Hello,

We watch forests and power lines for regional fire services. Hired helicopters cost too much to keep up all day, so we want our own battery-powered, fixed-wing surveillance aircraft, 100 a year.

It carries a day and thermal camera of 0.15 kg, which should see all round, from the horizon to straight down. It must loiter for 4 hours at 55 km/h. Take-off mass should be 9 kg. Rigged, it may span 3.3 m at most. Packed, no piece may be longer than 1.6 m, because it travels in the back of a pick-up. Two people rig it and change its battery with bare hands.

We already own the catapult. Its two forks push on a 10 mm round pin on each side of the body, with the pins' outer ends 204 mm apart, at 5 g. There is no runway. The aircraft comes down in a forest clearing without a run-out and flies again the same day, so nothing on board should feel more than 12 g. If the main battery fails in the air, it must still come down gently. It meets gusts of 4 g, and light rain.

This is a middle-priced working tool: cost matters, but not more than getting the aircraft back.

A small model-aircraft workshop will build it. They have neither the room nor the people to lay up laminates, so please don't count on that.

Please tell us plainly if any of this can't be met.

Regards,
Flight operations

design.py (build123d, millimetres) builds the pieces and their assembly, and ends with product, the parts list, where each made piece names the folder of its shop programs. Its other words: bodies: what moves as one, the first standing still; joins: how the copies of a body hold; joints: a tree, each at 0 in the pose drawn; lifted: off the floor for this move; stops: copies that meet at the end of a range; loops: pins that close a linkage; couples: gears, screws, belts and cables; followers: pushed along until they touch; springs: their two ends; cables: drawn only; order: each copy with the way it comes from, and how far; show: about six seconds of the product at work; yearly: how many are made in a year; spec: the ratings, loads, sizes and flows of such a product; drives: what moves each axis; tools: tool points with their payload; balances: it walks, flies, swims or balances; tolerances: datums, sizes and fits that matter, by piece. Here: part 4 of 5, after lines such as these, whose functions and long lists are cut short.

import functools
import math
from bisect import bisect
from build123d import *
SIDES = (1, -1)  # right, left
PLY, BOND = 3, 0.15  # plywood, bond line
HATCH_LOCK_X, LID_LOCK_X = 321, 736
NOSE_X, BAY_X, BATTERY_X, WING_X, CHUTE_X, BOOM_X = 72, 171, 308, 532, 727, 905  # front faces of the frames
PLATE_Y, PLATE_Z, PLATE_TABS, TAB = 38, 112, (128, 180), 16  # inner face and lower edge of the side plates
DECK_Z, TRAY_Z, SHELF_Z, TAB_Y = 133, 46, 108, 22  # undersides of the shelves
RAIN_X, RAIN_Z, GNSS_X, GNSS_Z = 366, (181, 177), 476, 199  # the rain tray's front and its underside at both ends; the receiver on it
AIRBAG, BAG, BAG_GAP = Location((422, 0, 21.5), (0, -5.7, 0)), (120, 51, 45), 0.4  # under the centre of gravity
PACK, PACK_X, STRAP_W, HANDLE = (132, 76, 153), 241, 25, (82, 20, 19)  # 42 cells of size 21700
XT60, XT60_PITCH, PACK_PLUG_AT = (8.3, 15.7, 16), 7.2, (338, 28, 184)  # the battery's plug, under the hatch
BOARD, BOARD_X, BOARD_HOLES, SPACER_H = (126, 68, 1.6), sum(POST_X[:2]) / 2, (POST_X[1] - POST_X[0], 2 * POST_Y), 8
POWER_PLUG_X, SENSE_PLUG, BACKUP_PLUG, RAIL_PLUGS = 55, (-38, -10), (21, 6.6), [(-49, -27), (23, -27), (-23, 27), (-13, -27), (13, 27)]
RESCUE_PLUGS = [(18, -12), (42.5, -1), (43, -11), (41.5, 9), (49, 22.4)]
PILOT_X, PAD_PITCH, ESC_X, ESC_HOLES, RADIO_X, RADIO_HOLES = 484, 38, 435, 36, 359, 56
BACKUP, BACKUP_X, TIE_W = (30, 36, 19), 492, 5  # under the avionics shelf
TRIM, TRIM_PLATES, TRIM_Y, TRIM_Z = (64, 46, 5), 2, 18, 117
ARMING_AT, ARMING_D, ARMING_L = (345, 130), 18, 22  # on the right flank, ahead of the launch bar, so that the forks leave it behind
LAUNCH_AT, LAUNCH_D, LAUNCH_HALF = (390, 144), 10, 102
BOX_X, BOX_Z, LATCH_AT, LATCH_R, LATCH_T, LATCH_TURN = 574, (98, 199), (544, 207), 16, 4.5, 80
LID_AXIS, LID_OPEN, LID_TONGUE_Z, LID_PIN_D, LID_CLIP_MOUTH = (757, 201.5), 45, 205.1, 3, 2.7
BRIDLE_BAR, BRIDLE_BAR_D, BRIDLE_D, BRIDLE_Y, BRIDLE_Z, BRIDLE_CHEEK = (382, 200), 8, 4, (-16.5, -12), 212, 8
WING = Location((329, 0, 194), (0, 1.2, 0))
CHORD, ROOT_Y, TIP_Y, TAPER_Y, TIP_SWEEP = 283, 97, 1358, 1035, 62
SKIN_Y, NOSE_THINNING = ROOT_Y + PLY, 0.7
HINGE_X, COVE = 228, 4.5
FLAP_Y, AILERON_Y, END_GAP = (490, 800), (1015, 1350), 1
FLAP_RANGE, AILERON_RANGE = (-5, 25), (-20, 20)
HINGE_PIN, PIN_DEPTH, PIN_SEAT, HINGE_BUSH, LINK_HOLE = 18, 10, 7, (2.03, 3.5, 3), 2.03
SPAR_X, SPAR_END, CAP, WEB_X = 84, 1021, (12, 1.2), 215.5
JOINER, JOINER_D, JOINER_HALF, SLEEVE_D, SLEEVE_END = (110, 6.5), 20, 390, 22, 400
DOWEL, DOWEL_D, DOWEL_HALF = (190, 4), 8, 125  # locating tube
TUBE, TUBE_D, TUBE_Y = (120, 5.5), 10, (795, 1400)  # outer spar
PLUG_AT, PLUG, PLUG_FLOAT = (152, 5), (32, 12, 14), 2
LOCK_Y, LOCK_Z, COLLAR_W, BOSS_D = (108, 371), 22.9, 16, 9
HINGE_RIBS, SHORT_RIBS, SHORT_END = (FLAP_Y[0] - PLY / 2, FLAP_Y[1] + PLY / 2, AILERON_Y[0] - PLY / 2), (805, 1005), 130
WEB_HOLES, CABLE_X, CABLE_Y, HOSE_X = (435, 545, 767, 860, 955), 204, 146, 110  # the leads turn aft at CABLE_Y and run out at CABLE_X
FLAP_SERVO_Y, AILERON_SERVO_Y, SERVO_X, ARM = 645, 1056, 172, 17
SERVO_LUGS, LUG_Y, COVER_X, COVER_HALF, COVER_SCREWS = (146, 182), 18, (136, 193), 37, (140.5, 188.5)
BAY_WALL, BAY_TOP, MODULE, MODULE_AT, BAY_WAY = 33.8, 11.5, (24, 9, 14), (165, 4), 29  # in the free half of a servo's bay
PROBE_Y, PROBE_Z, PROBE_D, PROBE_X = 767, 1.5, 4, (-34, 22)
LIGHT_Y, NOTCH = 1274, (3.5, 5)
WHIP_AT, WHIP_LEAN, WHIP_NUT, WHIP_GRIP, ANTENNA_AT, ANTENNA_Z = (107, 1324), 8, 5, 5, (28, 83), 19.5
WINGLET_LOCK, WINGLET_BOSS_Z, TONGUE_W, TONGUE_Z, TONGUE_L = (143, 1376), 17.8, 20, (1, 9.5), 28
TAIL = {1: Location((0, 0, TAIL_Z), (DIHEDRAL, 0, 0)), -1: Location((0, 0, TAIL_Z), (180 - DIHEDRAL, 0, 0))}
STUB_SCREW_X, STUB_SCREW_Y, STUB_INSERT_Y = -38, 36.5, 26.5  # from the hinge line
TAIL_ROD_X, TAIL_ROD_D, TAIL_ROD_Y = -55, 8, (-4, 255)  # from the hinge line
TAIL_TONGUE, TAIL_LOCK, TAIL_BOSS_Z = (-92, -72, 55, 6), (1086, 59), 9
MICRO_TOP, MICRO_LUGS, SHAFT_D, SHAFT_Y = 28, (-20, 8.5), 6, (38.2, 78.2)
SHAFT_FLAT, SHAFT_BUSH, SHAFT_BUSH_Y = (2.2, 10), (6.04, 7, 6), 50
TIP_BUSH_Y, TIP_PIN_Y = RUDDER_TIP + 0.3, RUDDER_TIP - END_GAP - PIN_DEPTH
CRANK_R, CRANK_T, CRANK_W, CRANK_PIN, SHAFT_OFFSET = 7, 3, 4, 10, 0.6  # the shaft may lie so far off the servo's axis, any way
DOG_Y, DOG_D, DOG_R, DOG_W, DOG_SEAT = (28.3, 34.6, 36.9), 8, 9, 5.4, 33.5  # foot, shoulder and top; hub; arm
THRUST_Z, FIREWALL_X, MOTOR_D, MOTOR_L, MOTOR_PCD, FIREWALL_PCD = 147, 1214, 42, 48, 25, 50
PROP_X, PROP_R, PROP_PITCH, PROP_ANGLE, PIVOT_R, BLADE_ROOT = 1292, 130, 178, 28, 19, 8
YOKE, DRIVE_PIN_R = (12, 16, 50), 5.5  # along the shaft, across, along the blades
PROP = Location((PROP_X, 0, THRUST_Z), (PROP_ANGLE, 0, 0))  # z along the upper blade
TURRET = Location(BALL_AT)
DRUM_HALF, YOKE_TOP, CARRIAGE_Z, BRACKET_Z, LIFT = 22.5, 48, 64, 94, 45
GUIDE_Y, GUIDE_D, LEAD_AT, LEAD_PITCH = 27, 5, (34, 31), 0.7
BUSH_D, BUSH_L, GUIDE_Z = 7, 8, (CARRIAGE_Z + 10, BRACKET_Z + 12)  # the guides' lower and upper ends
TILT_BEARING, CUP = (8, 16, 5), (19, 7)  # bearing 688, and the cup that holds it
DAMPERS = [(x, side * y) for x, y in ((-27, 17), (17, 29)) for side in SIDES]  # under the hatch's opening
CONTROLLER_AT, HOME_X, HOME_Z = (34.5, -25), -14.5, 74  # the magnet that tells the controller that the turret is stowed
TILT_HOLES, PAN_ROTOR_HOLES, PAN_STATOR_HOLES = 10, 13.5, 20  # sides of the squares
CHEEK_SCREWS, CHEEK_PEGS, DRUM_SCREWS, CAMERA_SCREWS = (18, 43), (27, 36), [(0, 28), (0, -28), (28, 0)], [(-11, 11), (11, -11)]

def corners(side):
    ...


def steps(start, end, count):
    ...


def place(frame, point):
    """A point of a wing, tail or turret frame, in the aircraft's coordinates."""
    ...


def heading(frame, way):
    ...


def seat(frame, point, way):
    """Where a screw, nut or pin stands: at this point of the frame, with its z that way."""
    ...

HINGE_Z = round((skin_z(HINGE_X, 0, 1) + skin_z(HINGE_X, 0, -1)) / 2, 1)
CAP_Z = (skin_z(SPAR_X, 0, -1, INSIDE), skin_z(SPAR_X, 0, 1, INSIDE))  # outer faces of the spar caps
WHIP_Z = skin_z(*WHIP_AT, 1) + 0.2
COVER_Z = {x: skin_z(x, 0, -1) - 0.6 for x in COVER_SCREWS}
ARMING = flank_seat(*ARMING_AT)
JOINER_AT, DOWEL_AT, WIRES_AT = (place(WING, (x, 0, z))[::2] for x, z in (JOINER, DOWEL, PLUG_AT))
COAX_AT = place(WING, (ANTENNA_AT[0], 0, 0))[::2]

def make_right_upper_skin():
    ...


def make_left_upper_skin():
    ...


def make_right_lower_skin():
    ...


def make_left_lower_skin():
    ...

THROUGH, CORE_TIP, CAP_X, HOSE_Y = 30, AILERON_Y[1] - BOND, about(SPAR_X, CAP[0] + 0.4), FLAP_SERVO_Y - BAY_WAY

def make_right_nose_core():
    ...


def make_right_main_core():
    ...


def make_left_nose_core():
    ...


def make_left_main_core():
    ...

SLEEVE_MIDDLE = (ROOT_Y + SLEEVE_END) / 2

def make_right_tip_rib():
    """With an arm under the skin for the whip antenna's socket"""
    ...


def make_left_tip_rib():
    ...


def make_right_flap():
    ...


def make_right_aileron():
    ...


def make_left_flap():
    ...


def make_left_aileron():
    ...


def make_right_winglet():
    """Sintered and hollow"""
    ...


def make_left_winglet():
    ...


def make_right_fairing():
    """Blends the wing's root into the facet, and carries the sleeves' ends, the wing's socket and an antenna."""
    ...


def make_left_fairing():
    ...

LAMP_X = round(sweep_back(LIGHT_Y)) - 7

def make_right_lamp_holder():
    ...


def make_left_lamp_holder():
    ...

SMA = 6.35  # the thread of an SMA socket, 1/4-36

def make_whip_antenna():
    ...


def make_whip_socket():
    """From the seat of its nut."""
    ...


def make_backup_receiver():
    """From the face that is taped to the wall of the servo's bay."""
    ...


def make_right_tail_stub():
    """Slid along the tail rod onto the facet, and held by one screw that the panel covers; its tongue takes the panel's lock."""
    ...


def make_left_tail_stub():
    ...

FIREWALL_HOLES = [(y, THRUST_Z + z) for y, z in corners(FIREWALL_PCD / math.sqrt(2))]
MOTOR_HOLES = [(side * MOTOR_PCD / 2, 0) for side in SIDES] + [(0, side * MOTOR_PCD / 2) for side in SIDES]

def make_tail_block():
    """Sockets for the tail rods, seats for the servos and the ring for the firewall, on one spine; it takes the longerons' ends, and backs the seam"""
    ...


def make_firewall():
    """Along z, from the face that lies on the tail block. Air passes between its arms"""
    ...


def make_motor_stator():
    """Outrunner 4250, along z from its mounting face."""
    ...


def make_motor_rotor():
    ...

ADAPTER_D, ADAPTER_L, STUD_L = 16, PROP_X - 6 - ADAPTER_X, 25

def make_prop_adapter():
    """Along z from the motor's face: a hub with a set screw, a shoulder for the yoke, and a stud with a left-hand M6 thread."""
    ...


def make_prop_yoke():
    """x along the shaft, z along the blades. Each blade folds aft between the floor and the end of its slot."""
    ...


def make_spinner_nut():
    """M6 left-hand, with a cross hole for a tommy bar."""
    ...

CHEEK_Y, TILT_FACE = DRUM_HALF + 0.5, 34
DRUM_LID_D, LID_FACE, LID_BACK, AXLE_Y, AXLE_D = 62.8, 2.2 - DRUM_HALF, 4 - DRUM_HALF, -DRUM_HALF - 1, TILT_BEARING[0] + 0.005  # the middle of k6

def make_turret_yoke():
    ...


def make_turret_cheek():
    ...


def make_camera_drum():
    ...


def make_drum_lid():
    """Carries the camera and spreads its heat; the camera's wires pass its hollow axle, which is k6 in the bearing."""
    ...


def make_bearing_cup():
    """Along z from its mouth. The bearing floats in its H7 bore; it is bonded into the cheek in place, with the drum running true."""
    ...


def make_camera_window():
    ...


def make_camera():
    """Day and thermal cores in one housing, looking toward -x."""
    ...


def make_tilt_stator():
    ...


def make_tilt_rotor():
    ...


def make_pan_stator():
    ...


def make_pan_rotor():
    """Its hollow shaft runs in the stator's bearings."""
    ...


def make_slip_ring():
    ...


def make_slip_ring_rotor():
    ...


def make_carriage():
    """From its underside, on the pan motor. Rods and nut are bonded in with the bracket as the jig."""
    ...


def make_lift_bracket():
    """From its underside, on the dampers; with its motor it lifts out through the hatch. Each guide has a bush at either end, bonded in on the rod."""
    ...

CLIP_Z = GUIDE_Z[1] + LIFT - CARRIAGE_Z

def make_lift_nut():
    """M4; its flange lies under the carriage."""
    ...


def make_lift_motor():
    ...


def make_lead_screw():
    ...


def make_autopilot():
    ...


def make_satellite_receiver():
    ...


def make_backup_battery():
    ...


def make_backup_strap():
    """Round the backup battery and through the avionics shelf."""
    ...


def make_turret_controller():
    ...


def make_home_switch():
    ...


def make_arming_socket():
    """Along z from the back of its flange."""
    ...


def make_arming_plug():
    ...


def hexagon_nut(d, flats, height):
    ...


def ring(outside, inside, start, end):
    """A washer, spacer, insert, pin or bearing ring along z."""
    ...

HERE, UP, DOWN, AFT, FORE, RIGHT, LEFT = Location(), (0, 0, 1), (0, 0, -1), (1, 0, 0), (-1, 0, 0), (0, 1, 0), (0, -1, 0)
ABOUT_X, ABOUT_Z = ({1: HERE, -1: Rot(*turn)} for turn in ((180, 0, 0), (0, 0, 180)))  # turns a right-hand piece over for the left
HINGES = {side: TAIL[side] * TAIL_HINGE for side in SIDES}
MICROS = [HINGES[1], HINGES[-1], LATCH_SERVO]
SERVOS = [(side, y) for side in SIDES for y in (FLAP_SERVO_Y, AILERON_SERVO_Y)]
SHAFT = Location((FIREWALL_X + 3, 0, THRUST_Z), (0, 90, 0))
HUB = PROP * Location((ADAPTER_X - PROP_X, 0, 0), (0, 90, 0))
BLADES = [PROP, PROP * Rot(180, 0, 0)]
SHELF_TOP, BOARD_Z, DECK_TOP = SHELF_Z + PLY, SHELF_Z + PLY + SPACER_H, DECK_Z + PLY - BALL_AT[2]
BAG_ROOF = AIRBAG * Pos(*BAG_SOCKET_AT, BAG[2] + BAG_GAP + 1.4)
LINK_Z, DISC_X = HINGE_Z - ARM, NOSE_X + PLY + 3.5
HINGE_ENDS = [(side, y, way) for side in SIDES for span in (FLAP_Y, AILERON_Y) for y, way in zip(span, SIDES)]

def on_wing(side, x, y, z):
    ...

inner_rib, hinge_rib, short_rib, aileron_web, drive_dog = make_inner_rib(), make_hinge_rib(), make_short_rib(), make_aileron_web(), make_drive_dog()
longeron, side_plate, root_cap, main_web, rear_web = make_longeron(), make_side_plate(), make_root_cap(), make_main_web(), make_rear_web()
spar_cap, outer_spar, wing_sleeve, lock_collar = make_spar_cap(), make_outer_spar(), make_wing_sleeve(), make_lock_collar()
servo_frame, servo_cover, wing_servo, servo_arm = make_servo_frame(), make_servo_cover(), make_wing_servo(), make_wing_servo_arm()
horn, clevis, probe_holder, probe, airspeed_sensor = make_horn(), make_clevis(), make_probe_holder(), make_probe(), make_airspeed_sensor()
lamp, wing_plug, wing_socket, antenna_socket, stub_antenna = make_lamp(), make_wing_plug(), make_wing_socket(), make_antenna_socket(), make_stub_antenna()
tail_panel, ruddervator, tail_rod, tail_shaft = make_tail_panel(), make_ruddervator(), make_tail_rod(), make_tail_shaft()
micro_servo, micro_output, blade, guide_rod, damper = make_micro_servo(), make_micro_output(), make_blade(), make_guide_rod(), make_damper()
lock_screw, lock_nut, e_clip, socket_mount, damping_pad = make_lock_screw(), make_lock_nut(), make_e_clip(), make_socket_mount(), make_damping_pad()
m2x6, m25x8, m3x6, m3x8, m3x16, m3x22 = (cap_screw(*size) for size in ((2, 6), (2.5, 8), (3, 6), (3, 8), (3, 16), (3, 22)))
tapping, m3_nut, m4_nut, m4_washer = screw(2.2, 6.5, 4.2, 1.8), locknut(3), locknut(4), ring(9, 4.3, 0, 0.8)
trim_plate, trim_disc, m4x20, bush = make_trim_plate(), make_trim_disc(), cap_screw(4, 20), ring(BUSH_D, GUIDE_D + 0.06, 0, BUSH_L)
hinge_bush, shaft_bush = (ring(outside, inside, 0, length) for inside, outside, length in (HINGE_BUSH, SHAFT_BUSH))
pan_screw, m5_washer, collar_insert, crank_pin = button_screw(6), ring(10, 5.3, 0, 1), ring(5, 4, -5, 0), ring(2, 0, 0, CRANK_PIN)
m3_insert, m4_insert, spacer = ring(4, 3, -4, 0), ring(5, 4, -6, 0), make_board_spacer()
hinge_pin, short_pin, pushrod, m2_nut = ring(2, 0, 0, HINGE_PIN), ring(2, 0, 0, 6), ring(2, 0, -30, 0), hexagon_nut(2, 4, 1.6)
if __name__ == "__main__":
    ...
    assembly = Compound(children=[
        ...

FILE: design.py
        Pos(PILOT_X, 0, SHELF_TOP + 4) * make_autopilot(),  # Autopilot-1
        Location((BACKUP_X, 0, SHELF_Z), (180, 0, 0)) * make_backup_battery(),  # Backup battery-1
        Location((BACKUP_X, 0, SHELF_TOP), (0, 90, 0)) * make_backup_strap(),  # Backup strap-1
        Pos(GNSS_X, 0, GNSS_Z) * make_satellite_receiver(),  # Satellite receiver-1
        ARMING * make_arming_socket(),  # Arming socket-1
        ARMING * make_arming_plug(),  # Arming plug-1
        # ---- wing roots
        WING * make_right_fairing(),  # Right fairing-1
        WING * make_left_fairing(),  # Left fairing-1
        *[on_wing(side, PLUG_AT[0], ROOT_Y, PLUG_AT[1]) * ABOUT_Z[side] * wing_socket for side in SIDES],  # Wing socket
        *[on_wing(side, PLUG_AT[0], ROOT_Y, PLUG_AT[1]) * ABOUT_Z[side] * socket_mount for side in SIDES],  # Socket mount

        *[on_wing(side, *ANTENNA_AT, ANTENNA_Z) * antenna_socket for side in SIDES],  # Antenna socket
        *[on_wing(side, *ANTENNA_AT, ANTENNA_Z + 2) * stub_antenna for side in SIDES],  # Stub antenna
        # ---- wings
        WING * make_right_upper_skin(),  # Right upper skin-1
        WING * make_left_upper_skin(),  # Left upper skin-1
        WING * make_right_lower_skin(),  # Right lower skin-1
        WING * make_left_lower_skin(),  # Left lower skin-1
        WING * make_right_nose_core(),  # Right nose core-1
        WING * make_left_nose_core(),  # Left nose core-1
        WING * make_right_main_core(),  # Right main core-1
        WING * make_left_main_core(),  # Left main core-1
        *[on_wing(side, 0, ROOT_Y + PLY / 2, 0) * root_cap for side in SIDES],  # Root cap
        *[on_wing(side, 0, SKIN_Y + PLY / 2, 0) * inner_rib for side in SIDES],  # Inner rib
        *[on_wing(side, 0, y, 0) * hinge_rib for side in SIDES for y in HINGE_RIBS],  # Hinge rib
        *[on_wing(side, 0, y, 0) * short_rib for side in SIDES for y in SHORT_RIBS],  # Short rib
        WING * make_right_tip_rib(),  # Right tip rib-1
        WING * make_left_tip_rib(),  # Left tip rib-1
        *[on_wing(side, SPAR_X, 0, 0) * ABOUT_Z[side] * main_web for side in SIDES],  # Main web
        *[on_wing(side, WEB_X, 0, 0) * ABOUT_Z[side] * rear_web for side in SIDES],  # Rear web
        *[on_wing(side, WEB_X, 0, 0) * ABOUT_Z[side] * aileron_web for side in SIDES],  # Aileron web
        *[on_wing(side, SPAR_X, (SKIN_Y + SPAR_END) / 2, z + up * CAP[1] / 2) * spar_cap for side in SIDES for z, up in zip(CAP_Z, SIDES)],  # Spar cap
        *[on_wing(side, TUBE[0], sum(TUBE_Y) / 2, TUBE[1]) * outer_spar for side in SIDES],  # Outer spar
        *[on_wing(side, JOINER[0], SLEEVE_MIDDLE, JOINER[1]) * ABOUT_Z[side] * wing_sleeve for side in SIDES],  # Wing sleeve
        *[on_wing(side, 0, y, 0) * lock_collar for side in SIDES for y in LOCK_Y],  # Lock collar
        *[on_wing(side, JOINER[0], y, LOCK_Z) * collar_insert for side in SIDES for y in LOCK_Y],  # Collar insert
        *[on_wing(side, JOINER[0], y, LOCK_Z) * lock_screw for side in SIDES for y in LOCK_Y],  # Wing lock screw, thread lock
        *[on_wing(side, PLUG_AT[0], ROOT_Y, PLUG_AT[1]) * ABOUT_Z[side] * wing_plug for side in SIDES],  # Wing plug
        WING * make_right_winglet(),  # Right winglet-1
        WING * make_left_winglet(),  # Left winglet-1
        *[on_wing(side, *WINGLET_LOCK, TONGUE_Z[1]) * m4_insert for side in SIDES],  # Winglet insert
        *[on_wing(side, *WINGLET_LOCK, WINGLET_BOSS_Z) * lock_screw for side in SIDES],  # Winglet lock screw, thread lock
        *[on_wing(side, 0, PROBE_Y, 0) * probe_holder for side in SIDES],  # Probe holder
        *[seat(WING, (PROBE_X[0], side * PROBE_Y, PROBE_Z), AFT) * probe for side in SIDES],  # Pitot probe
        *[on_wing(side, MODULE_AT[0], FLAP_SERVO_Y - BAY_WALL, MODULE_AT[1]) * ABOUT_X[side] * airspeed_sensor for side in SIDES],  # Airspeed sensor
        WING * make_right_lamp_holder(),  # Right lamp holder-1
        WING * make_left_lamp_holder(),  # Left lamp holder-1
        seat(WING, (LAMP_X, LIGHT_Y, PROBE_Z), FORE) * lamp,  # Green lamp-1
        seat(WING, (LAMP_X, -LIGHT_Y, PROBE_Z), FORE) * lamp,  # Red lamp-1
        on_wing(1, MODULE_AT[0], AILERON_SERVO_Y - BAY_WALL, MODULE_AT[1]) * make_backup_receiver(),  # Backup receiver-1
        on_wing(1, *WHIP_AT, WHIP_Z) * make_whip_socket(),  # Whip socket-1
        on_wing(1, *WHIP_AT, WHIP_Z) * hexagon_nut(SMA, 9, WHIP_NUT),  # Antenna nut-1
        on_wing(1, *WHIP_AT, WHIP_Z + WHIP_NUT) * make_whip_antenna(),  # Whip antenna-1
        # ---- flaps and ailerons
        WING * make_right_flap(),  # Right flap-1
        WING * make_right_aileron(),  # Right aileron-1
        WING * make_left_flap(),  # Left flap-1
        WING * make_left_aileron(),  # Left aileron-1
        *[seat(WING, (HINGE_X, side * (y + way * (END_GAP + PIN_DEPTH)), HINGE_Z), (0, -side * way, 0)) * hinge_pin for side, y, way in HINGE_ENDS],  # Hinge pin
        *[seat(WING, (HINGE_X, side * y, HINGE_Z), (0, -side * way, 0)) * hinge_bush for side, y, way in HINGE_ENDS],  # Hinge bush
        *[on_wing(side, HINGE_X, y, HINGE_Z) * horn for side, y in SERVOS],  # Horn
        *[on_wing(side, 0, y, 0) * servo_frame for side, y in SERVOS],  # Servo frame
        *[on_wing(side, SERVO_X, y, HINGE_Z) * ABOUT_X[side] * wing_servo for side, y in SERVOS],  # Wing servo
        *[on_wing(side, SERVO_X, y, HINGE_Z) * ABOUT_Z[side] * servo_arm for side, y in SERVOS],  # Servo arm
        *[seat(WING, (x, side * (y + LUG_Y), HINGE_Z - 1), DOWN) * tapping for side, y in SERVOS for x in SERVO_LUGS],  # Servo screw
        *[on_wing(side, 0, y, 0) * servo_cover for side, y in SERVOS],  # Servo cover
        *[seat(WING, (x, side * y, COVER_Z[x]), DOWN) * tapping for side, y in SERVOS for x in COVER_SCREWS],  # Cover screw
        *[on_wing(side, x, y, LINK_Z) * ABOUT_Z[way] * clevis for side, y in SERVOS for x, way in zip((SERVO_X, HINGE_X), SIDES)],  # Clevis
        *[seat(WING, (x, side * y - 3, LINK_Z), RIGHT) * short_pin for side, y in SERVOS for x in (SERVO_X, HINGE_X)],  # Clevis pin
        *[seat(WING, ((SERVO_X + HINGE_X) / 2 + 15, side * y, LINK_Z), AFT) * pushrod for side, y in SERVOS],  # Pushrod
        *[seat(WING, (x + way * 20, side * y, LINK_Z), (way, 0, 0)) * m2_nut for side, y in SERVOS for x, way in zip((SERVO_X, HINGE_X), SIDES)],  # Pushrod nut
        # ---- tail
        HERE * make_tail_block(),  # Tail block-1
        TAIL[1] * make_right_tail_stub(),  # Right tail stub-1
        TAIL[-1] * make_left_tail_stub(),  # Left tail stub-1
        *[seat(HINGES[side], (STUB_SCREW_X, STUB_INSERT_Y, 0), RIGHT) * m3_insert for side in SIDES],  # Stub insert
        *[seat(HINGES[side], (STUB_SCREW_X, STUB_SCREW_Y, 0), RIGHT) * m3x16 for side in SIDES],  # Stub screw
        *[TAIL[side] * tail_panel for side in SIDES],  # Tail panel
        *[TAIL[side] * ruddervator for side in SIDES],  # Ruddervator
        *[HINGES[side] * Pos(TAIL_ROD_X, sum(TAIL_ROD_Y) / 2, 0) * tail_rod for side in SIDES],  # Tail rod
        *[seat(HINGES[side], (0, TIP_PIN_Y, 0), RIGHT) * hinge_pin for side in SIDES],  # Tip pin
        *[seat(HINGES[side], (0, TIP_BUSH_Y, 0), RIGHT) * hinge_bush for side in SIDES],  # Tip bush
        *[HINGES[side] * tail_shaft for side in SIDES],  # Tail shaft
        *[seat(HINGES[side], (-CRANK_R, SHAFT_Y[0] + CRANK_T, 0), LEFT) * crank_pin for side in SIDES],  # Crank pin
        *[seat(HINGES[side], (0, SHAFT_BUSH_Y, 0), RIGHT) * shaft_bush for side in SIDES],  # Shaft bush
        *[HINGES[side] * drive_dog for side in SIDES],  # Drive dog
        *[seat(HINGES[side], (0, DOG_SEAT, 0), RIGHT) * m2x6 for side in SIDES],  # Dog screw, thread lock
        *[seat(TAIL[side], (*TAIL_LOCK, side * TAIL_BOSS_Z), (0, 0, side)) * lock_screw for side in SIDES],  # Tail lock screw, thread lock
        *[seat(TAIL[side], (*TAIL_LOCK, -side * TAIL_BOSS_Z), (0, 0, -side)) * lock_nut for side in SIDES],  # Lock nut
        *[at * micro_servo for at in MICROS],  # Micro servo
        *[at * micro_output for at in MICROS],  # Micro output
        *[seat(at, (x, MICRO_TOP - 3.5, 0), RIGHT) * tapping for at in MICROS for x in MICRO_LUGS],  # Micro screw
        # ---- propeller drive
        *[seat(HERE, (FIREWALL_X, y, z), AFT) * m3_insert for y, z in FIREWALL_HOLES],  # Firewall insert
        SHAFT * Pos(0, 0, -3) * make_firewall(),  # Firewall-1
        *[seat(HERE, (FIREWALL_X + 3, y, z), AFT) * m3x8 for y, z in FIREWALL_HOLES],  # Firewall screw, thread lock
        SHAFT * make_motor_stator(),  # Motor stator-1
        HUB * Pos(0, 0, -MOTOR_L) * make_motor_rotor(),  # Motor rotor-1
        *[seat(SHAFT, (x, y, -3), DOWN) * m3x8 for x, y in MOTOR_HOLES],  # Motor screw, thread lock
        HUB * make_prop_adapter(),  # Propeller adapter-1
        HUB * Pos(-DRIVE_PIN_R, 0, ADAPTER_L - 3) * short_pin,  # Drive pin-1
        seat(HUB, (ADAPTER_D / 2, 0, 8), AFT) * ring(4, 0, -6, 0),  # Set screw, thread lock-1
        PROP * make_prop_yoke(),  # Propeller yoke-1
        *[at * blade for at in BLADES],  # Propeller blade
        *[seat(at, (0, 8, PIVOT_R), RIGHT) * m3x22 for at in BLADES],  # Blade screw
        *[seat(at, (0, -8, PIVOT_R), LEFT) * m3_nut for at in BLADES],  # Blade nut
        seat(PROP, (6, 0, 0), AFT) * ring(12, 6.4, 0, 1.6),  # Propeller washer-1
        seat(PROP, (7.6, 0, 0), AFT) * make_spinner_nut(),  # Spinner nut-1
        # ---- turret
        *[TURRET * Pos(x, y, DECK_TOP) * damper for x, y in DAMPERS],  # Damper
        *[seat(TURRET, (x, y, z), way) * m3x6 for z, way in ((DECK_TOP - PLY, DOWN), (BRACKET_Z + 3, UP)) for x, y in DAMPERS],  # Damper screw, thread lock
        TURRET * Pos(*CONTROLLER_AT, DECK_TOP) * make_turret_controller(),  # Turret controller-1
        TURRET * Location((HOME_X - 0.5, 0, DECK_TOP - PLY), (180, 0, 0)) * make_home_switch(),  # Home switch-1
        TURRET * Pos(HOME_X, 0, HOME_Z - 3) * ring(6, 0, 0, 3),  # Home magnet-1
        TURRET * Pos(0, 0, BRACKET_Z) * make_lift_bracket(),  # Lift bracket-1
        *[TURRET * Pos(0, side * GUIDE_Y, z) * bush for z in (GUIDE_Z[0], GUIDE_Z[1] - BUSH_L) for side in SIDES],  # Guide bush
        TURRET * Pos(*LEAD_AT, BRACKET_Z + 3) * make_lift_motor(),  # Lift motor-1
        TURRET * Pos(*LEAD_AT, BRACKET_Z + 3) * make_lead_screw(),  # Lead screw-1
        *[seat(TURRET, (LEAD_AT[0], LEAD_AT[1] + side * 5.5, BRACKET_Z), DOWN) * m2x6 for side in SIDES],  # Lift motor screw, thread lock
        TURRET * Pos(0, 0, CARRIAGE_Z) * make_carriage(),  # Carriage-1
        TURRET * Pos(*LEAD_AT, CARRIAGE_Z) * make_lift_nut(),  # Lift nut-1
        *[TURRET * Pos(0, side * GUIDE_Y, CARRIAGE_Z) * guide_rod for side in SIDES],  # Guide rod
        *[TURRET * Pos(0, side * GUIDE_Y, CARRIAGE_Z + CLIP_Z) * e_clip for side in SIDES],  # Guide clip
        TURRET * Location((0, 0, CARRIAGE_Z), (180, 0, 0)) * make_pan_stator(),  # Pan stator-1
        TURRET * Pos(0, 0, YOKE_TOP) * make_pan_rotor(),  # Pan rotor-1
        *[TURRET * Pos(x, y, CARRIAGE_Z + 4) * m25x8 for x, y in corners(PAN_STATOR_HOLES)],  # Pan stator screw, thread lock
        *[seat(TURRET, (x, y, YOKE_TOP - 4), DOWN) * m25x8 for x, y in corners(PAN_ROTOR_HOLES)],  # Pan rotor screw, thread lock
        TURRET * Pos(0, 0, CARRIAGE_Z) * make_slip_ring(),  # Slip ring-1
        TURRET * Pos(0, 0, CARRIAGE_Z) * make_slip_ring_rotor(),  # Slip ring rotor-1
        TURRET * make_turret_yoke(),  # Turret yoke-1
        TURRET * make_turret_cheek(),  # Turret cheek-1
        *[seat(TURRET, (side * CHEEK_SCREWS[0], -CHEEK_Y - 2, CHEEK_SCREWS[1]), LEFT) * tapping for side in SIDES],  # Cheek screw
        seat(TURRET, (0, TILT_FACE, 0), LEFT) * make_tilt_stator(),  # Tilt stator-1
        seat(TURRET, (0, DRUM_HALF, 0), RIGHT) * make_tilt_rotor(),  # Tilt rotor-1
        *[seat(TURRET, (x, TILT_FACE + 2, z), RIGHT) * m2x6 for x, z in corners(TILT_HOLES)],  # Tilt stator screw, thread lock
        *[seat(TURRET, (x, DRUM_HALF - 2, z), LEFT) * m2x6 for x, z in corners(TILT_HOLES)],  # Tilt rotor screw, thread lock
        seat(TURRET, (0, -CHEEK_Y, 0), LEFT) * make_bearing_cup(),  # Bearing cup-1
        seat(TURRET, (0, AXLE_Y, 0), LEFT) * ring(TILT_BEARING[1], 11, 0, TILT_BEARING[2]),  # Tilt bearing outer ring-1
        seat(TURRET, (0, AXLE_Y, 0), LEFT) * ring(10.6, TILT_BEARING[0], 0, TILT_BEARING[2]),  # Tilt bearing inner ring-1
        TURRET * make_camera_drum(),  # Camera drum-1
        TURRET * make_drum_lid(),  # Drum lid-1
        *[seat(TURRET, (x, LID_FACE, z), LEFT) * tapping for x, z in DRUM_SCREWS],  # Drum screw
        TURRET * make_camera(),  # Camera-1
        *[seat(TURRET, (x, LID_FACE, z), LEFT) * m2x6 for x, z in CAMERA_SCREWS],  # Camera screw, thread lock
        seat(TURRET, (-33, 0, 0), FORE) * make_camera_window(),  # Camera window-1
    ])


# ================================================================ the product
GREY, DARK, PLAIN = "#c3c7c9 paint", "#4a4d50 paint", "#d9d7d0 plastic"
HANDS = (("Right", 1), ("Left", -1))
SURFACES = [(f"{hand} {kind}", travel) for hand, _ in HANDS for kind, travel in (("flap", FLAP_RANGE), ("aileron", AILERON_RANGE))]


def made(material, finish, *names, **more):
    return {name: {"folder": name.lower().replace(" ", "_"), "material": material, "finish": finish, **more} for name in names}


def handed(*names):
    return [f"{hand} {name}" for name in names for hand, _ in HANDS]


def standard(size, *names):
    return {name: {"bought": size} for name in names}


def unit(name, grams, finish="black plastic", material="ABS", threads=(), **more):
    return {"bought": name, "grams": grams, "finish": finish, "material": material, **({"threads": list(threads)} if threads else {}), **more}


def thread(d, start, end, male=False):
    pitch = {2: 0.4, 2.5: 0.45, 3: 0.5, 4: 0.7, 6: 1, SMA: 0.706}[d]
    return {"male": male, "d": d, "pitch": pitch, "from": list(start), "to": list(end)}


def tapped(d, points, depth):
    return [thread(d, (x, y, 0), (x, y, depth)) for x, y in points]


def some(name, count, group=0):
    """The copies of a piece that belong to one side, servo or joint."""
    return [f"{name}-{group * count + k + 1}" for k in range(count)]


def one(*names):
    return [f"{name}-1" for name in names]


def joined(kind, copy, *others):
    return [[copy, other, kind] for other in others]


def hinge(name, on, frame, point, way, travel=None, **more):
    return {"name": name, "type": "hinge", "on": on, "moves": name, "at": place(frame, point), "axis": heading(frame, way),
            **({"range": list(travel)} if travel else {}), **more}


def drive(joint, fixed, moving, rated, peak, speed):
    return {"joint": joint, "by": [fixed, moving], "rated": rated, "peak": peak, "speed": speed}


def put(copies, way=None, travel=40, frame=HERE, **more):
    step = {"put": [copies] if isinstance(copies, str) else list(copies), **more}
    return {**step, "from": heading(frame, way), "travel": travel} if way else step


def built(name, steps_aside, way, travel, frame=HERE):
    """A group that is built aside, and then put in."""
    return [{"group": name, "steps": steps_aside}, put(f"@{name}", way, travel, frame)]


def cable(d, cores, *points, frame=HERE, bodies=()):
    """The cores of a lead, d across in all, along straight runs through these points and bent to 3.5 d. bodies: what carries each point, if not the airframe."""
    points, bodies = [Vector(place(frame, p)) for p in points], list(bodies) or ["airframe"] * len(points)
    ways = [(b - a).normalized() for a, b in zip(points, points[1:])]
    across = Plane(origin=points[0], z_dir=ways[0]).x_dir
    through = [(bodies[0], points[0], ways[0], across)]
    for body, corner, before, after in zip(bodies[1:], points[1:], ways, ways[1:]):
        bend = before.get_angle(after)
        back, turned = 3.5 * d * math.tan(math.radians(bend) / 2), across.rotate(Axis((0, 0, 0), before.cross(after)), bend)
        through += [(body, corner - before * back, before, across), (body, corner + after * back, after, turned)]
        across = turned
    through.append((bodies[-1], points[-1], ways[-1], across))
    core = round(d * (1, 0.5, 0.46)[len(cores) - 1], 1)

    def run(turn):
        return [[body, [round(v, 2) for v in p + out.rotate(Axis((0, 0, 0), way), turn) * (d - core) / 2], [round(v, 3) for v in way]] for body, p, way, out in through]
    return [{"d": core, "finish": finish, "through": run(360 * k / len(cores))} for k, finish in enumerate(cores)]


def wing_joins(k, hand):
    upper, lower, tip, nose_core, core = one(*[f"{hand} {name}" for name in ("upper skin", "lower skin", "tip rib", "nose core", "main core")])
    main, rear, outer, spar, sleeve, cap, inner, mount = (
        f"{name}-{k + 1}" for name in ("Main web", "Rear web", "Aileron web", "Outer spar", "Wing sleeve", "Root cap", "Inner rib", "Socket mount"))
    hinged, short, collars, caps, bays = (some(name, count, k) for name, count in (("Hinge rib", 3), ("Short rib", 2), ("Lock collar", 2), ("Spar cap", 2), ("Servo frame", 2)))
    between = [*hinged, *short, *collars, inner, rear, outer, tip, cap, nose_core, core, f"Probe holder-{k + 1}", f"{hand} lamp holder-1"]
    return [*joined("glue", lower, upper, caps[0], *between, *bays), *joined("glue", upper, caps[1], *between),
            *joined("glue", main, *caps), *[join for part in collars + short for join in joined("glue", part, main, *caps)],
            *joined("glue", rear, *hinged[:2]), *joined("glue", outer, hinged[2], tip), *joined("glue", core, rear, outer, spar, sleeve, *bays),
            *[[part, bush, "glue"] for part, bush in zip(hinged + [tip], some("Hinge bush", 4, k))],
            *joined("glue", bays[0], f"Airspeed sensor-{k + 1}"),  # by tape
            *joined("glue", sleeve, cap, *collars), *joined("glue", spar, *short, tip), *joined("glue", cap, inner, f"Wing plug-{k + 1}"),
            *[[part, insert, "press"] for part, insert in zip(collars + [tip], some("Collar insert", 2, k) + [f"Winglet insert-{k + 1}"])],  # knurled, and set hot
            *joined("glue", f"Probe holder-{k + 1}", f"Pitot probe-{k + 1}"), *joined("glue", f"{hand} lamp holder-1", ("Green lamp-1", "Red lamp-1")[k]),
            *joined("glue", f"{hand} fairing-1", "Upper shell-1", "Centre sleeve-1", "Locating sleeve-1", mount, f"Antenna socket-{k + 1}"),
            *joined("glue", mount, f"Wing socket-{k + 1}")]


def wing_steps(k, hand, side):
    """Each wing is built on its lower skin, and slid onto the joiner."""
    out, back, (low_cap, high_cap) = (0, side, 0), (0, -side, 0), some("Spar cap", 2, k)
    tip = [put(f"{hand} tip rib-1"), put(f"Winglet insert-{k + 1}", UP, 20, WING)] + [put("Whip socket-1", DOWN, 25, WING)] * (side > 0)
    order = [put(f"{hand} lower skin-1"), put([low_cap, f"Rear web-{k + 1}", f"Aileron web-{k + 1}"], UP, 40, WING), put(f"Main web-{k + 1}", UP, 40, WING),
             put([f"Inner rib-{k + 1}"] + some("Hinge rib", 3, k) + some("Short rib", 2, k) + some("Servo frame", 2, k), UP, 50, WING),
             put(some("Lock collar", 2, k), UP, 50, WING), put(some("Collar insert", 2, k), UP, 15, WING), put(high_cap, UP, 40, WING),
             put(f"Root cap-{k + 1}", back), put([f"Wing sleeve-{k + 1}", f"Wing plug-{k + 1}"], back, 320),
             *built(f"{hand.lower()} tip", tip, UP, 40, WING), put(f"Outer spar-{k + 1}", out, 620),
             *[put(f"Hinge bush-{n + 1}", (0, side * HINGE_ENDS[n][2], 0), 10) for n in range(4 * k, 4 * k + 4)],
             put(one(f"{hand} nose core", f"{hand} main core"), UP, 50, WING),
             put(f"{hand} upper skin-1", UP, 60, WING), put([f"Probe holder-{k + 1}", f"{hand} lamp holder-1"], FORE, 60, WING),
             put([f"Pitot probe-{k + 1}", ("Green lamp-1", "Red lamp-1")[k]], FORE, 70, WING),
             put([f"Airspeed sensor-{k + 1}"] + ["Backup receiver-1"] * (side > 0), DOWN, 30, WING)]
    for j in (2 * k, 2 * k + 1):
        order += [put(f"{SURFACES[j][0]}-1", AFT, 70, WING), put(f"Horn-{j + 1}", DOWN, 30, WING)]
        order += [put(pin, path=[(0, side * way * (PIN_SEAT + HINGE_PIN - PIN_DEPTH + 0.4), 0), heading(WING, (0, 0, -20))])
                  for pin, way in zip(some("Hinge pin", 2, j), SIDES)]
    order += [put("Antenna nut-1", UP, 20, WING), put("Whip antenna-1", UP, 20, WING)] if side > 0 else []
    for j in (2 * k, 2 * k + 1):
        link = [put(f"Pushrod-{j + 1}")] + [put(copy, way, 12, WING) for name in ("Pushrod nut", "Clevis") for copy, way in zip(some(name, 2, j), (FORE, AFT))]
        order += [put([f"Wing servo-{j + 1}", f"Servo arm-{j + 1}"], DOWN, 30, WING), put(some("Servo screw", 2, j), DOWN, 30, WING),
                  put(f"Servo cover-{j + 1}", DOWN, 30, WING), put(some("Cover screw", 2, j), DOWN, 20, WING),
                  *built(f"link {j + 1}", link, DOWN, 20, WING),
                  put(some("Clevis pin", 2, j), out, 12)]
    return [*built(f"{hand.lower()} wing", order, out, 320), put(some("Wing lock screw, thread lock", 2, k), UP, 35, WING),
            put(f"{hand} winglet-1", out, 60), put(f"Winglet lock screw, thread lock-{k + 1}", UP, 25, WING)]


def tail_steps(k, hand, side):
    at = HINGES[side]
    panel = [put(f"Tail panel-{k + 1}"), put([f"Shaft bush-{k + 1}", f"Tip bush-{k + 1}"], LEFT, 15, at), put(f"Ruddervator-{k + 1}", AFT, 90, TAIL[side]),
             put(f"Tip pin-{k + 1}", path=[heading(at, (0, PIN_DEPTH - PIN_SEAT - HINGE_PIN - 0.4, 0)), heading(at, (0, 0, -20))]),
             *built(f"{hand.lower()} shaft", [put(f"Tail shaft-{k + 1}"), put(f"Crank pin-{k + 1}", LEFT, 15, at)], LEFT, 50, at)]
    return [put([f"Micro servo-{k + 1}", f"Micro output-{k + 1}"], RIGHT, 40, at), put(some("Micro screw", 2, k), RIGHT, 25, at),
            put(f"Drive dog-{k + 1}", RIGHT, 20, at), put(f"Dog screw, thread lock-{k + 1}", RIGHT, 20, at),
            put(f"Tail rod-{k + 1}", RIGHT, 70, at), put(f"{hand} tail stub-1", RIGHT, 240, at), put(f"Stub screw-{k + 1}", RIGHT, 25, at),
            *built(f"{hand.lower()} tail", panel, RIGHT, 240, at),
            put(f"Tail lock screw, thread lock-{k + 1}", (0, 0, side), 35, TAIL[side]), put(f"Lock nut-{k + 1}", (0, 0, -side), 15, TAIL[side])]


DRUM_STEPS = [put("Camera drum-1"), put("Camera window-1", FORE, 15), put(["Tilt stator-1", "Tilt rotor-1"], RIGHT, 20),
              put(some("Tilt rotor screw, thread lock", 4), LEFT, 55),
              *built("camera", [put("Drum lid-1"), put(one("Tilt bearing outer ring", "Tilt bearing inner ring"), LEFT, 10), put("Camera-1", RIGHT, 10),
                                put(some("Camera screw, thread lock", 2), LEFT, 15)], LEFT, 50), put(some("Drum screw", 3), LEFT, 15)]
HEAD_STEPS = [put("Turret yoke-1"), put(["Pan stator-1", "Pan rotor-1"], UP, 20), put(some("Pan rotor screw, thread lock", 4), DOWN, 90),
              *built("drum", DRUM_STEPS, LEFT, 75), put(some("Tilt stator screw, thread lock", 4), RIGHT, 15),
              *built("cheek", [put("Turret cheek-1"), put("Bearing cup-1", RIGHT, 15)], LEFT, 20),
              put(some("Cheek screw", 2), LEFT, 25), *built("carriage", [put("Carriage-1"), put("Lift nut-1", DOWN, 15), put("Home magnet-1", UP, 10)], UP, 20),
              put(some("Pan stator screw, thread lock", 4), UP, 20), put(["Slip ring-1", "Slip ring rotor-1"], UP, 25), put(some("Guide rod", 2), UP, 20)]
TURRET_STEPS = [put("Turret deck-1"), put(some("Damper", 4) + one("Turret controller"), UP, 15), put(some("Damper screw, thread lock", 4) + one("Home switch"), DOWN, 15),
                *built("lift", [put("Lift bracket-1"), put(some("Guide bush", 2), DOWN, 12), put(some("Guide bush", 2, 1), UP, 12),
                                put(["Lift motor-1", "Lead screw-1"], UP, 90), put(some("Lift motor screw, thread lock", 2), DOWN, 15)], UP, 80),
                put(some("Damper screw, thread lock", 4, 1), UP, 15), *built("head", HEAD_STEPS, DOWN, 100), put(some("Guide clip", 2), FORE, 15)]
BOX_STEPS = [put("Parachute box-1"), put("Ejector spring-1", UP, 20), *built("ejector", [put("Ejector-1"), put("Ejector clip-2", LEFT, 12)], UP, 60),
             put("Ejector clip-1", LEFT, 12), put(["Micro servo-3", "Micro output-3"], UP, 30), put(some("Micro screw", 2, 2), UP, 20),
             put("Latch-1", UP, 15), put("Latch screw, thread lock-1", UP, 15)]
PAN_STEPS = [
    put("Belly pan-1"), put(some("Post insert", 6), UP, 10), put(some("Airbag insert", 2), DOWN, 15, AIRBAG), put("Airbag socket-1", UP, 15, AIRBAG),
    *built("shelf", [put("Avionics shelf-1"), put(one("Motor controller", "Radio", "Backup battery"), DOWN), put("Backup strap-1", in_place="tied"),
                     put(some("Shelf screw, thread lock", 4) + some("Damping pad", 2), UP, 15)], UP, 40),
    put(some("Board spacer", 4) + some("Shelf screw, thread lock", 2, 2), UP, 15), put(one("Power board", "Autopilot"), UP, 20), put(some("Board screw, thread lock", 4), UP, 15)]
NOSE_STEPS = [put("Nose frame-1"), put(some("Trim washer", 2) + ["Disc washer-2"], AFT, 10), put(some("Trim screw", 2), AFT, 30),
              *[put(plate, FORE, 30) for plate in some("Trim plate", TRIM_PLATES)], put(some("Trim nut", 2) + one("Disc washer"), FORE, 15),
              put("Disc bolt-1", FORE, 45), put("Disc bolt nut, thread lock-1", AFT, 40)]
SKELETON_STEPS = [
    put("Side plate-1"), put("Rain tray-1", LEFT, 20), put("Side plate-2", LEFT, 20), put("Bridle bar-1", RIGHT, 90),
    *built("battery frame", [put("Battery frame-1"), put("Hatch bridge-1", AFT, 15), put("Lock insert-1", UP, 15)], FORE, 50), put("Wing frame-1", AFT, 20),
    put("Battery tray-1", FORE, 20), put("Bay frame-1", FORE, 20), *built("turret", TURRET_STEPS, FORE, 20), *built("nose", NOSE_STEPS, FORE, 50),
    *built("parachute box", BOX_STEPS, AFT, 40), put("Chute frame-1", AFT, 20)]
DECK_STEPS = [put("Upper shell-1"), put("Hatch rim-1", DOWN, 70),
              *built("lid hinge", [put("Lid tongue-1"), put("Lock insert-2", UP, 15), put("Lid bracket-1", UP, 15), put("Lid pin-1", RIGHT, 25)], DOWN, 60)]
TAIL_BLOCK_STEPS = [put("Tail block-1"), put(some("Firewall insert", 4), AFT, 10),
                    *[put(f"Stub insert-{k + 1}", RIGHT, 15, HINGES[side]) for k, side in enumerate(SIDES)]]
MOTOR_STEPS = [put("Firewall-1"), put(["Motor stator-1", "Motor rotor-1"], AFT, 15), put(some("Motor screw, thread lock", 4), FORE, 15)]
PROPELLER_STEPS = [put("Propeller yoke-1"), put(some("Propeller blade", 2), AFT, 25)] + [
    step for k, at in enumerate(BLADES) for step in (put(f"Blade screw-{k + 1}", RIGHT, 25, at), put(f"Blade nut-{k + 1}", LEFT, 10, at))]

FRAMES = one("Nose frame", "Bay frame", "Battery frame", "Wing frame", "Chute frame", "Boom frame")
STRIPS = handed("front strip", "middle strip", "rear strip")
WING_SERVO = "wing servo 10 mm, 7.4 V 2 A, 1.0 N m, steel gears 300:1, magnetic encoder"
MICRO_SERVO = "micro servo 8 mm, 7.4 V 1 A, 0.41 N m, steel gears 300:1, potentiometer"
MOTOR = "brushless outrunner motor 4250, 22 V 900 W, 650 rpm/V, with ball bearings and Hall index sensor"
PAN_MOTOR = "brushless gimbal motor 3510, 12 V 0.8 A, hollow shaft, with bearings and magnetic encoder"
TILT_MOTOR = "brushless gimbal motor 2606, 12 V 0.6 A, with bearings and magnetic encoder"
LIFT_MOTOR = "gear motor 16 mm, 12 V 0.3 A, 10:1, with encoder, suppression capacitor and M4 lead screw"

RED, BLACK, HOSE, CORD = ["red silicone"], ["black silicone"], ["clear silicone"], ["yellow fabric"]
PAIR, LOOM = RED + BLACK, RED + BLACK + ["white silicone"]
BOARD_TOP, HEADER_X, HEADER_Z, PILOT_TOP, UNDER_Z = BOARD_Z + BOARD[2], PILOT_X + 22, SHELF_TOP + 12, SHELF_TOP + 20, SHELF_Z - 12
PACK_PLUG, MOTOR_PLUG, PAN_LEAD_Y, LOW_Z, ARMING_LANE = BOARD_X - POWER_PLUG_X, BOARD_X + POWER_PLUG_X, PLATE_Y - 2, LAUNCH_AT[1] - 9, PLATE_Y + 11
PLUG_SENSE, PLUG_BACKUP, PLUG_12V, PLUG_5V, PLUG_RIGHT, PLUG_LEFT, PLUG_TAIL, PLUG_PILOT, PLUG_LATCH, PLUG_BAG, PLUG_TURRET, PLUG_BRAKE = [
    (BOARD_X + x, y) for x, y in (SENSE_PLUG, BACKUP_PLUG, *RAIL_PLUGS, *RESCUE_PLUGS)]


def from_board(plug, z):
    return (*plug, BOARD_TOP), (*plug, z)


def to_pilot(x, y, z):
    return (PILOT_X + x, y, z), (PILOT_X + x, y, PILOT_TOP)


def to_arming(up):
    """Forward along the side plate and under the launch bar, to the upper (1) or lower (-1) terminal of the arming socket."""
    x, y, z = place(ARMING, (0, -2.1 * up, -ARMING_L))
    return (x, ARMING_LANE, z), (x, y, z)

def bridle_leg(at, d, y, *points):
    """A loop round a bar or sleeve of this diameter, and the leg from it, by these points and along the lane at y to the parachute."""
    (x, z), r = at, (d + BRIDLE_D) / 2 + 0.1
    loop = [["airframe", [round(x + r * math.cos(turn), 2), 0, round(z + r * math.sin(turn), 2)], [round(-math.sin(turn), 3), 0, round(math.cos(turn), 3)]]
            for turn in steps(math.pi / 2, 5 * math.pi / 2, 8)]
    return [{"d": BRIDLE_D, "finish": CORD[0], "through": loop},
            *cable(BRIDLE_D, CORD, (x, 0, z + r), *points, (BOX_X + 26, y, BRIDLE_Z - 1), (BOX_X + 26, y, BOX_Z[1] - 4))]


def wing_leads(side):
    """From the root plug, through the channels in the core, to the servos, the airspeed sensor, the lamp and the backup receiver."""
    def lead(d, *points, cores=LOOM):
        return cable(d, cores, *[(x, side * y, z) for x, y, z in points], frame=WING)

    def outward(beside, z, y):
        x, turn = PLUG_AT[0] + beside, CABLE_Y - beside
        return (x, ROOT_Y + PLUG[2], z), (x, turn, z), (CABLE_X + beside, turn, z), (CABLE_X + beside, y, z)

    def to_bay(d, beside, z, y, end):
        return lead(d, *outward(beside, z, y), (end, y, z))
    (x, z), half, aileron = MODULE_AT, MODULE[0] / 2, AILERON_SERVO_Y - BAY_WAY
    leads = [to_bay(2, -2.5, 2, FLAP_SERVO_Y + 27, SERVO_X + 7), to_bay(2, 0, 2, AILERON_SERVO_Y + 27, SERVO_X + 7), to_bay(1.6, -2.5, 4.4, FLAP_SERVO_Y - 27, x + half),
             lead(1.6, *outward(2.5, 0, LIGHT_Y - 40), (CABLE_X + 2.5, LIGHT_Y, -2), (90, LIGHT_Y, -2), (62, LIGHT_Y, PROBE_Z), (LAMP_X + 4, LIGHT_Y, PROBE_Z), cores=PAIR),
             lead(4, (x - half - 5, HOSE_Y, z), (HOSE_X, HOSE_Y, z), (HOSE_X, PROBE_Y, PROBE_Z), (PROBE_X[1], PROBE_Y, PROBE_Z), cores=HOSE * 2)]
    return leads if side < 0 else leads + [
        to_bay(1.6, 0, 4.4, AILERON_SERVO_Y - 27, x + half),
        lead(1.8, (x + half, aileron + 2, 2), (CABLE_X - 2.5, aileron + 2, 2), (CABLE_X - 2.5, WHIP_AT[1], -2), (*WHIP_AT, -2), (*WHIP_AT, WHIP_Z - WHIP_GRIP - 4), cores=BLACK)]


def body_leads(side):
    """Power and signals to a wing's socket; to a stub antenna; and along the right of the boom to a tail servo."""
    (x, z), (u, v), high, plug = WIRES_AT, COAX_AT, 136 + 2 * side, PLUG_RIGHT if side > 0 else PLUG_LEFT
    micro, socket = [place(HINGES[side], (-17.5 - back, MICRO_TOP - 15.5, 0)) for back in (12, 0)], side * (ROOT_Y - PLUG[2])
    return [cable(3.4, PAIR, *from_board(plug, 162), (450, side * 27, 162), (x - 2, side * 47, 162), (x - 2, side * 47, z), (x - 2, socket, z)),
            cable(3, LOOM, (x + 2, socket, z), (x + 2, side * 47, z), (x + 2, side * 47, 160), (HEADER_X, side * 14, 160), (HEADER_X, side * 14, HEADER_Z)),
            cable(1.8, BLACK, (u, side * 23, UNDER_Z), (u, side * 45, UNDER_Z), (u, side * 45, v), (u, side * ANTENNA_AT[1], v),
                  place(WING, (ANTENNA_AT[0], side * ANTENNA_AT[1], ANTENNA_Z - 9))),
            cable(2, LOOM, (HEADER_X, 7 + 1.5 * side, HEADER_Z), (HEADER_X, 7 + 1.5 * side, high), (HEADER_X, 56, high), (545, 56, high), (715, 43, high),
                  (745, 43, high), (890, 20, high), (1040, side * 8, high), (1112, side * 8, high), *micro)]


def motor_lead(d, cores, k):
    """Along the left of the boom, from the controller to the motor."""
    x, z = ESC_X + 28 - 4 * k, 131 + 3.8 * k
    return cable(d, cores, (x, -18, UNDER_Z), (x, -56, UNDER_Z), (515, -56, z), (545, -56, z), (715, -43, z), (745, -43, z), (890, -20, z), (1172, -17, z),
                 (1198, -18, THRUST_Z + 3.3 * k - 1), (FIREWALL_X + 3.5, -18, THRUST_Z + 3.3 * k - 1))


def turret_lead(d, *points, bodies=()):
    return cable(d, LOOM, *points, frame=TURRET, bodies=bodies)


def nose_lead(d, cores, k, *points):
    """From the turret controller, along the left of the battery and through its frame, to these points."""
    x, y, z = place(TURRET, (CONTROLLER_AT[0] - 4 * k, CONTROLLER_AT[1] - 20, DECK_TOP + 5))
    lane, high = y - 6.5 - 3 * k, z + 3
    return cable(d, cores, (x, y, z), (x, lane, z), (BAY_X - 1, lane, high), (240, lane, high), (300, lane - 4, LOW_Z), *points)


# Rails:
#   21.6 V (25.2 full): battery (50 A fuse) -> XT60 under the hatch, which switches the aircraft on -> power board (shunt) -> arming plug -> motor controller
#     -> three phases to the propeller motor. The controller is set to 40 A and 900 W at most; it, the plugs and the 12 AWG leads bear 60 A, the 14 AWG phases 50 A.
#     By the motor's index sensor it parks the propeller level for the landing. Its two supply leads run side by side, so that their field leaves the compass alone.
#   The board has six converters of 4 A, each behind its own 3 A fuse:
#     7.4 V right wing and 7.4 V left wing -> root plug -> two servos each (4 A with both stalled).
#     7.4 V tail -> autopilot's header -> two tail servos (2 A).
#     5 V -> autopilot -> satellite receiver, airspeed sensors, lamps, backup receiver (1.5 A).
#     12 V -> radio, and turret controller -> lift motor (0.3 A), pan motor (0.8 A), home switch, and by the slip ring the tilt motor (0.6 A) and the camera.
#     7.4 V rescue (2.8 A), whose converter is fed through a diode each by the main battery and by the 9.9 V backup battery, which the autopilot holds switched on
#       in flight. On that alone, under the full load, the plugs have 7.1 V, and 6.6 V in the cold. Five branches, each behind its own 1.5 A fuse:
#       latch servo (1 A), airbag valve (1 A), and the second inputs of autopilot (0.4 A), turret controller (0.3 A) and motor controller (0.1 A).
#   Without the main battery the motor controller still shorts the phases, so that the propeller all but stops and its blades fold. The autopilot stows the turret (8 s),
#     frees the parachute only when the index sensor shows the propeller braked, and fills the airbag.
#   Outlets that differ in voltage or signal take different plugs, and each has its name on the board.
# Signals: camera -> slip ring -> turret controller -> Ethernet lead -> radio -> antennas. Radio <-> autopilot and autopilot <-> turret controller
#   (lift, pan, tilt, stowed) are serial leads. The autopilot's header gives each servo its pulse; those of latch and airbag pass over the power board.
# Each servo has its driver and position sensor inside; the turret controller drives its three motors and reads their encoders over the same leads.
# The arming plug is the stop: pulled out, it cuts the propeller drive.
# Leads end in plugs at the boards, the servos and the motor, and have slack for the belly pan to hang under the hull; plugs and slack are left undrawn
PLUG_X, PLUG_Y, PLUG_Z = PACK_PLUG_AT
LEADS = [
    *[lead for y, core in ((XT60_PITCH / 2, RED), (-XT60_PITCH / 2, BLACK)) for lead in (
        cable(4, core, (290, PLUG_Y + y, TRAY_Z + PLY + PACK[2]), (290, PLUG_Y + y, 216.5), (PLUG_X, PLUG_Y + y, 216.5), (PLUG_X, PLUG_Y + y, PLUG_Z + XT60[2])),
        cable(4, core, (PLUG_X, PLUG_Y + y, PLUG_Z - XT60[2]), (PLUG_X, PLUG_Y + y, 161), (PACK_PLUG, y, 138), (PACK_PLUG, y, BOARD_TOP)))],
    cable(4, RED, *from_board((MOTOR_PLUG, 3.6), 139), (MOTOR_PLUG, ARMING_LANE, 134.5), *to_arming(1)),
    cable(4, RED, *to_arming(-1)[::-1], (ESC_X + 27, ARMING_LANE, 130), (ESC_X + 27, ARMING_LANE, UNDER_Z), (ESC_X + 27, 18, UNDER_Z)),
    cable(4, BLACK, *from_board((MOTOR_PLUG, -3.6), 143.5), (ESC_X + 31.2, ARMING_LANE, 139), (ESC_X + 31.2, ARMING_LANE, UNDER_Z), (ESC_X + 31.2, 18, UNDER_Z)),
    *[motor_lead(3.5, BLACK, k) for k in (-1, 0, 1)], motor_lead(1.6, LOOM, 2),  # the phases, and the index sensor
    cable(1.6, LOOM, *from_board(PLUG_SENSE, LOW_Z), (400, -20, LOW_Z), (430, -20, 140), *to_pilot(-21, -12, 140)),  # current and voltage
    cable(2.5, PAIR, *from_board(PLUG_5V, 150), *to_pilot(-15, -16, 150)),
    cable(3, PAIR, *from_board(PLUG_TAIL, 156), (HEADER_X, -6, 156), (HEADER_X, -6, HEADER_Z)),
    cable(2, LOOM, *from_board(PLUG_PILOT, 153), *to_pilot(-12, 8, 153)),  # rescue rail, and the signals for latch, airbag and backup battery
    cable(2, LOOM, *from_board(PLUG_LATCH, 170), (510, 12, 174), (LATCH_AT[0], 8, 174), (LATCH_AT[0], 0, 180), (LATCH_AT[0], 0, LATCH_AT[1] - 17.5)),
    cable(1.6, LOOM, *from_board(PLUG_BAG, 134), (PLUG_BAG[0], -PAN_LEAD_Y, 134), (PLUG_BAG[0], -PAN_LEAD_Y, 83), *[place(BAG_ROOF, (0, 0, up)) for up in (14, 6)]),
    cable(2, PAIR, *from_board(PLUG_BRAKE, 130), (PLUG_BRAKE[0] - 4, PAN_LEAD_Y, 130), (PLUG_BRAKE[0] - 4, PAN_LEAD_Y, 100), (PLUG_BRAKE[0] - 4, 18, 100)),
    cable(2, LOOM, *from_board(PLUG_BACKUP, 147), (PILOT_X - 1, 27, 147), (PILOT_X - 1, 27, 100), (PILOT_X - 1, BACKUP[1] / 2, 100)),
    cable(2, PAIR, *from_board((PLUG_12V[0] + 1.5, PLUG_12V[1]), 130), (RADIO_X - 6, -PAN_LEAD_Y, 130), (RADIO_X - 6, -PAN_LEAD_Y, 100), (RADIO_X - 6, -23, 100)),
    cable(1.6, LOOM, (RADIO_X + 34, 21, 104), (455, 21, 104), (PILOT_X - 12, 27, 104), (PILOT_X - 12, 27, HEADER_Z), (PILOT_X - 12, 20, HEADER_Z)),  # radio to autopilot
    cable(1.6, LOOM, (PILOT_X - 13, -18, 102), (PILOT_X - 13, -27, 102), (PILOT_X - 13, -27, HEADER_Z), (PILOT_X - 13, -20, HEADER_Z)),  # throttle
    cable(1.6, LOOM, (GNSS_X, 0, GNSS_Z), (GNSS_X, 0, 170), *to_pilot(-3, -7, 150)),
    nose_lead(1.6, PAIR, 0, (328, -55, LOW_Z + 12), (350, -20, LOW_Z + 20), (PLUG_TURRET[0] - 10, PLUG_TURRET[1], LOW_Z + 20), *from_board(PLUG_TURRET, 140)[::-1]),  # rescue rail
    nose_lead(2.5, PAIR, 1, (PLUG_12V[0] - 1.5, -58, LOW_Z), *from_board((PLUG_12V[0] - 1.5, PLUG_12V[1]), LOW_Z)[::-1]),  # 12 V
    nose_lead(1.6, LOOM, 2, (PILOT_X - 4, -60, LOW_Z), (PILOT_X - 4, -32, 142), *to_pilot(-4, -16, 142)),  # commands from the autopilot
    nose_lead(3, ["blue silicone"], 3, (330, -64, LOW_Z - 4), (RADIO_X + 16, -56, UNDER_Z), (RADIO_X + 16, -23, UNDER_Z)),  # Ethernet: video to the radio
    # The bridle's legs; their knots, and their slack, which is packed with the canopy, are left undrawn
    bridle_leg(BRIDLE_BAR, BRIDLE_BAR_D, BRIDLE_Y[0], (400, 0, BRIDLE_Z), (445, 0, BRIDLE_Z), (462, BRIDLE_Y[0], BRIDLE_Z)),
    bridle_leg(DOWEL_AT, DOWEL_D + 2, BRIDLE_Y[1], (WING_X - 4, BRIDLE_Y[1], BRIDLE_Z)),
    cable(1.5, CORD, (LID_LOCK_X - 8, 0, LID_TONGUE_Z - 2.7), (715, 0, 202), (660, 14, 202), (640, 0, 202), (680, -10, 202), (680, -10, BOX_Z[1] - 4),
          bodies=["parachute lid"] + ["airframe"] * 5),  # from the lid to the pilot chute
    *[lead for side in SIDES for lead in body_leads(side) + wing_leads(side)],
    turret_lead(1.6, (40, -10, DECK_TOP + 9), (40, -10, 143), (*LEAD_AT, 143), (*LEAD_AT, BRACKET_Z + 41)),
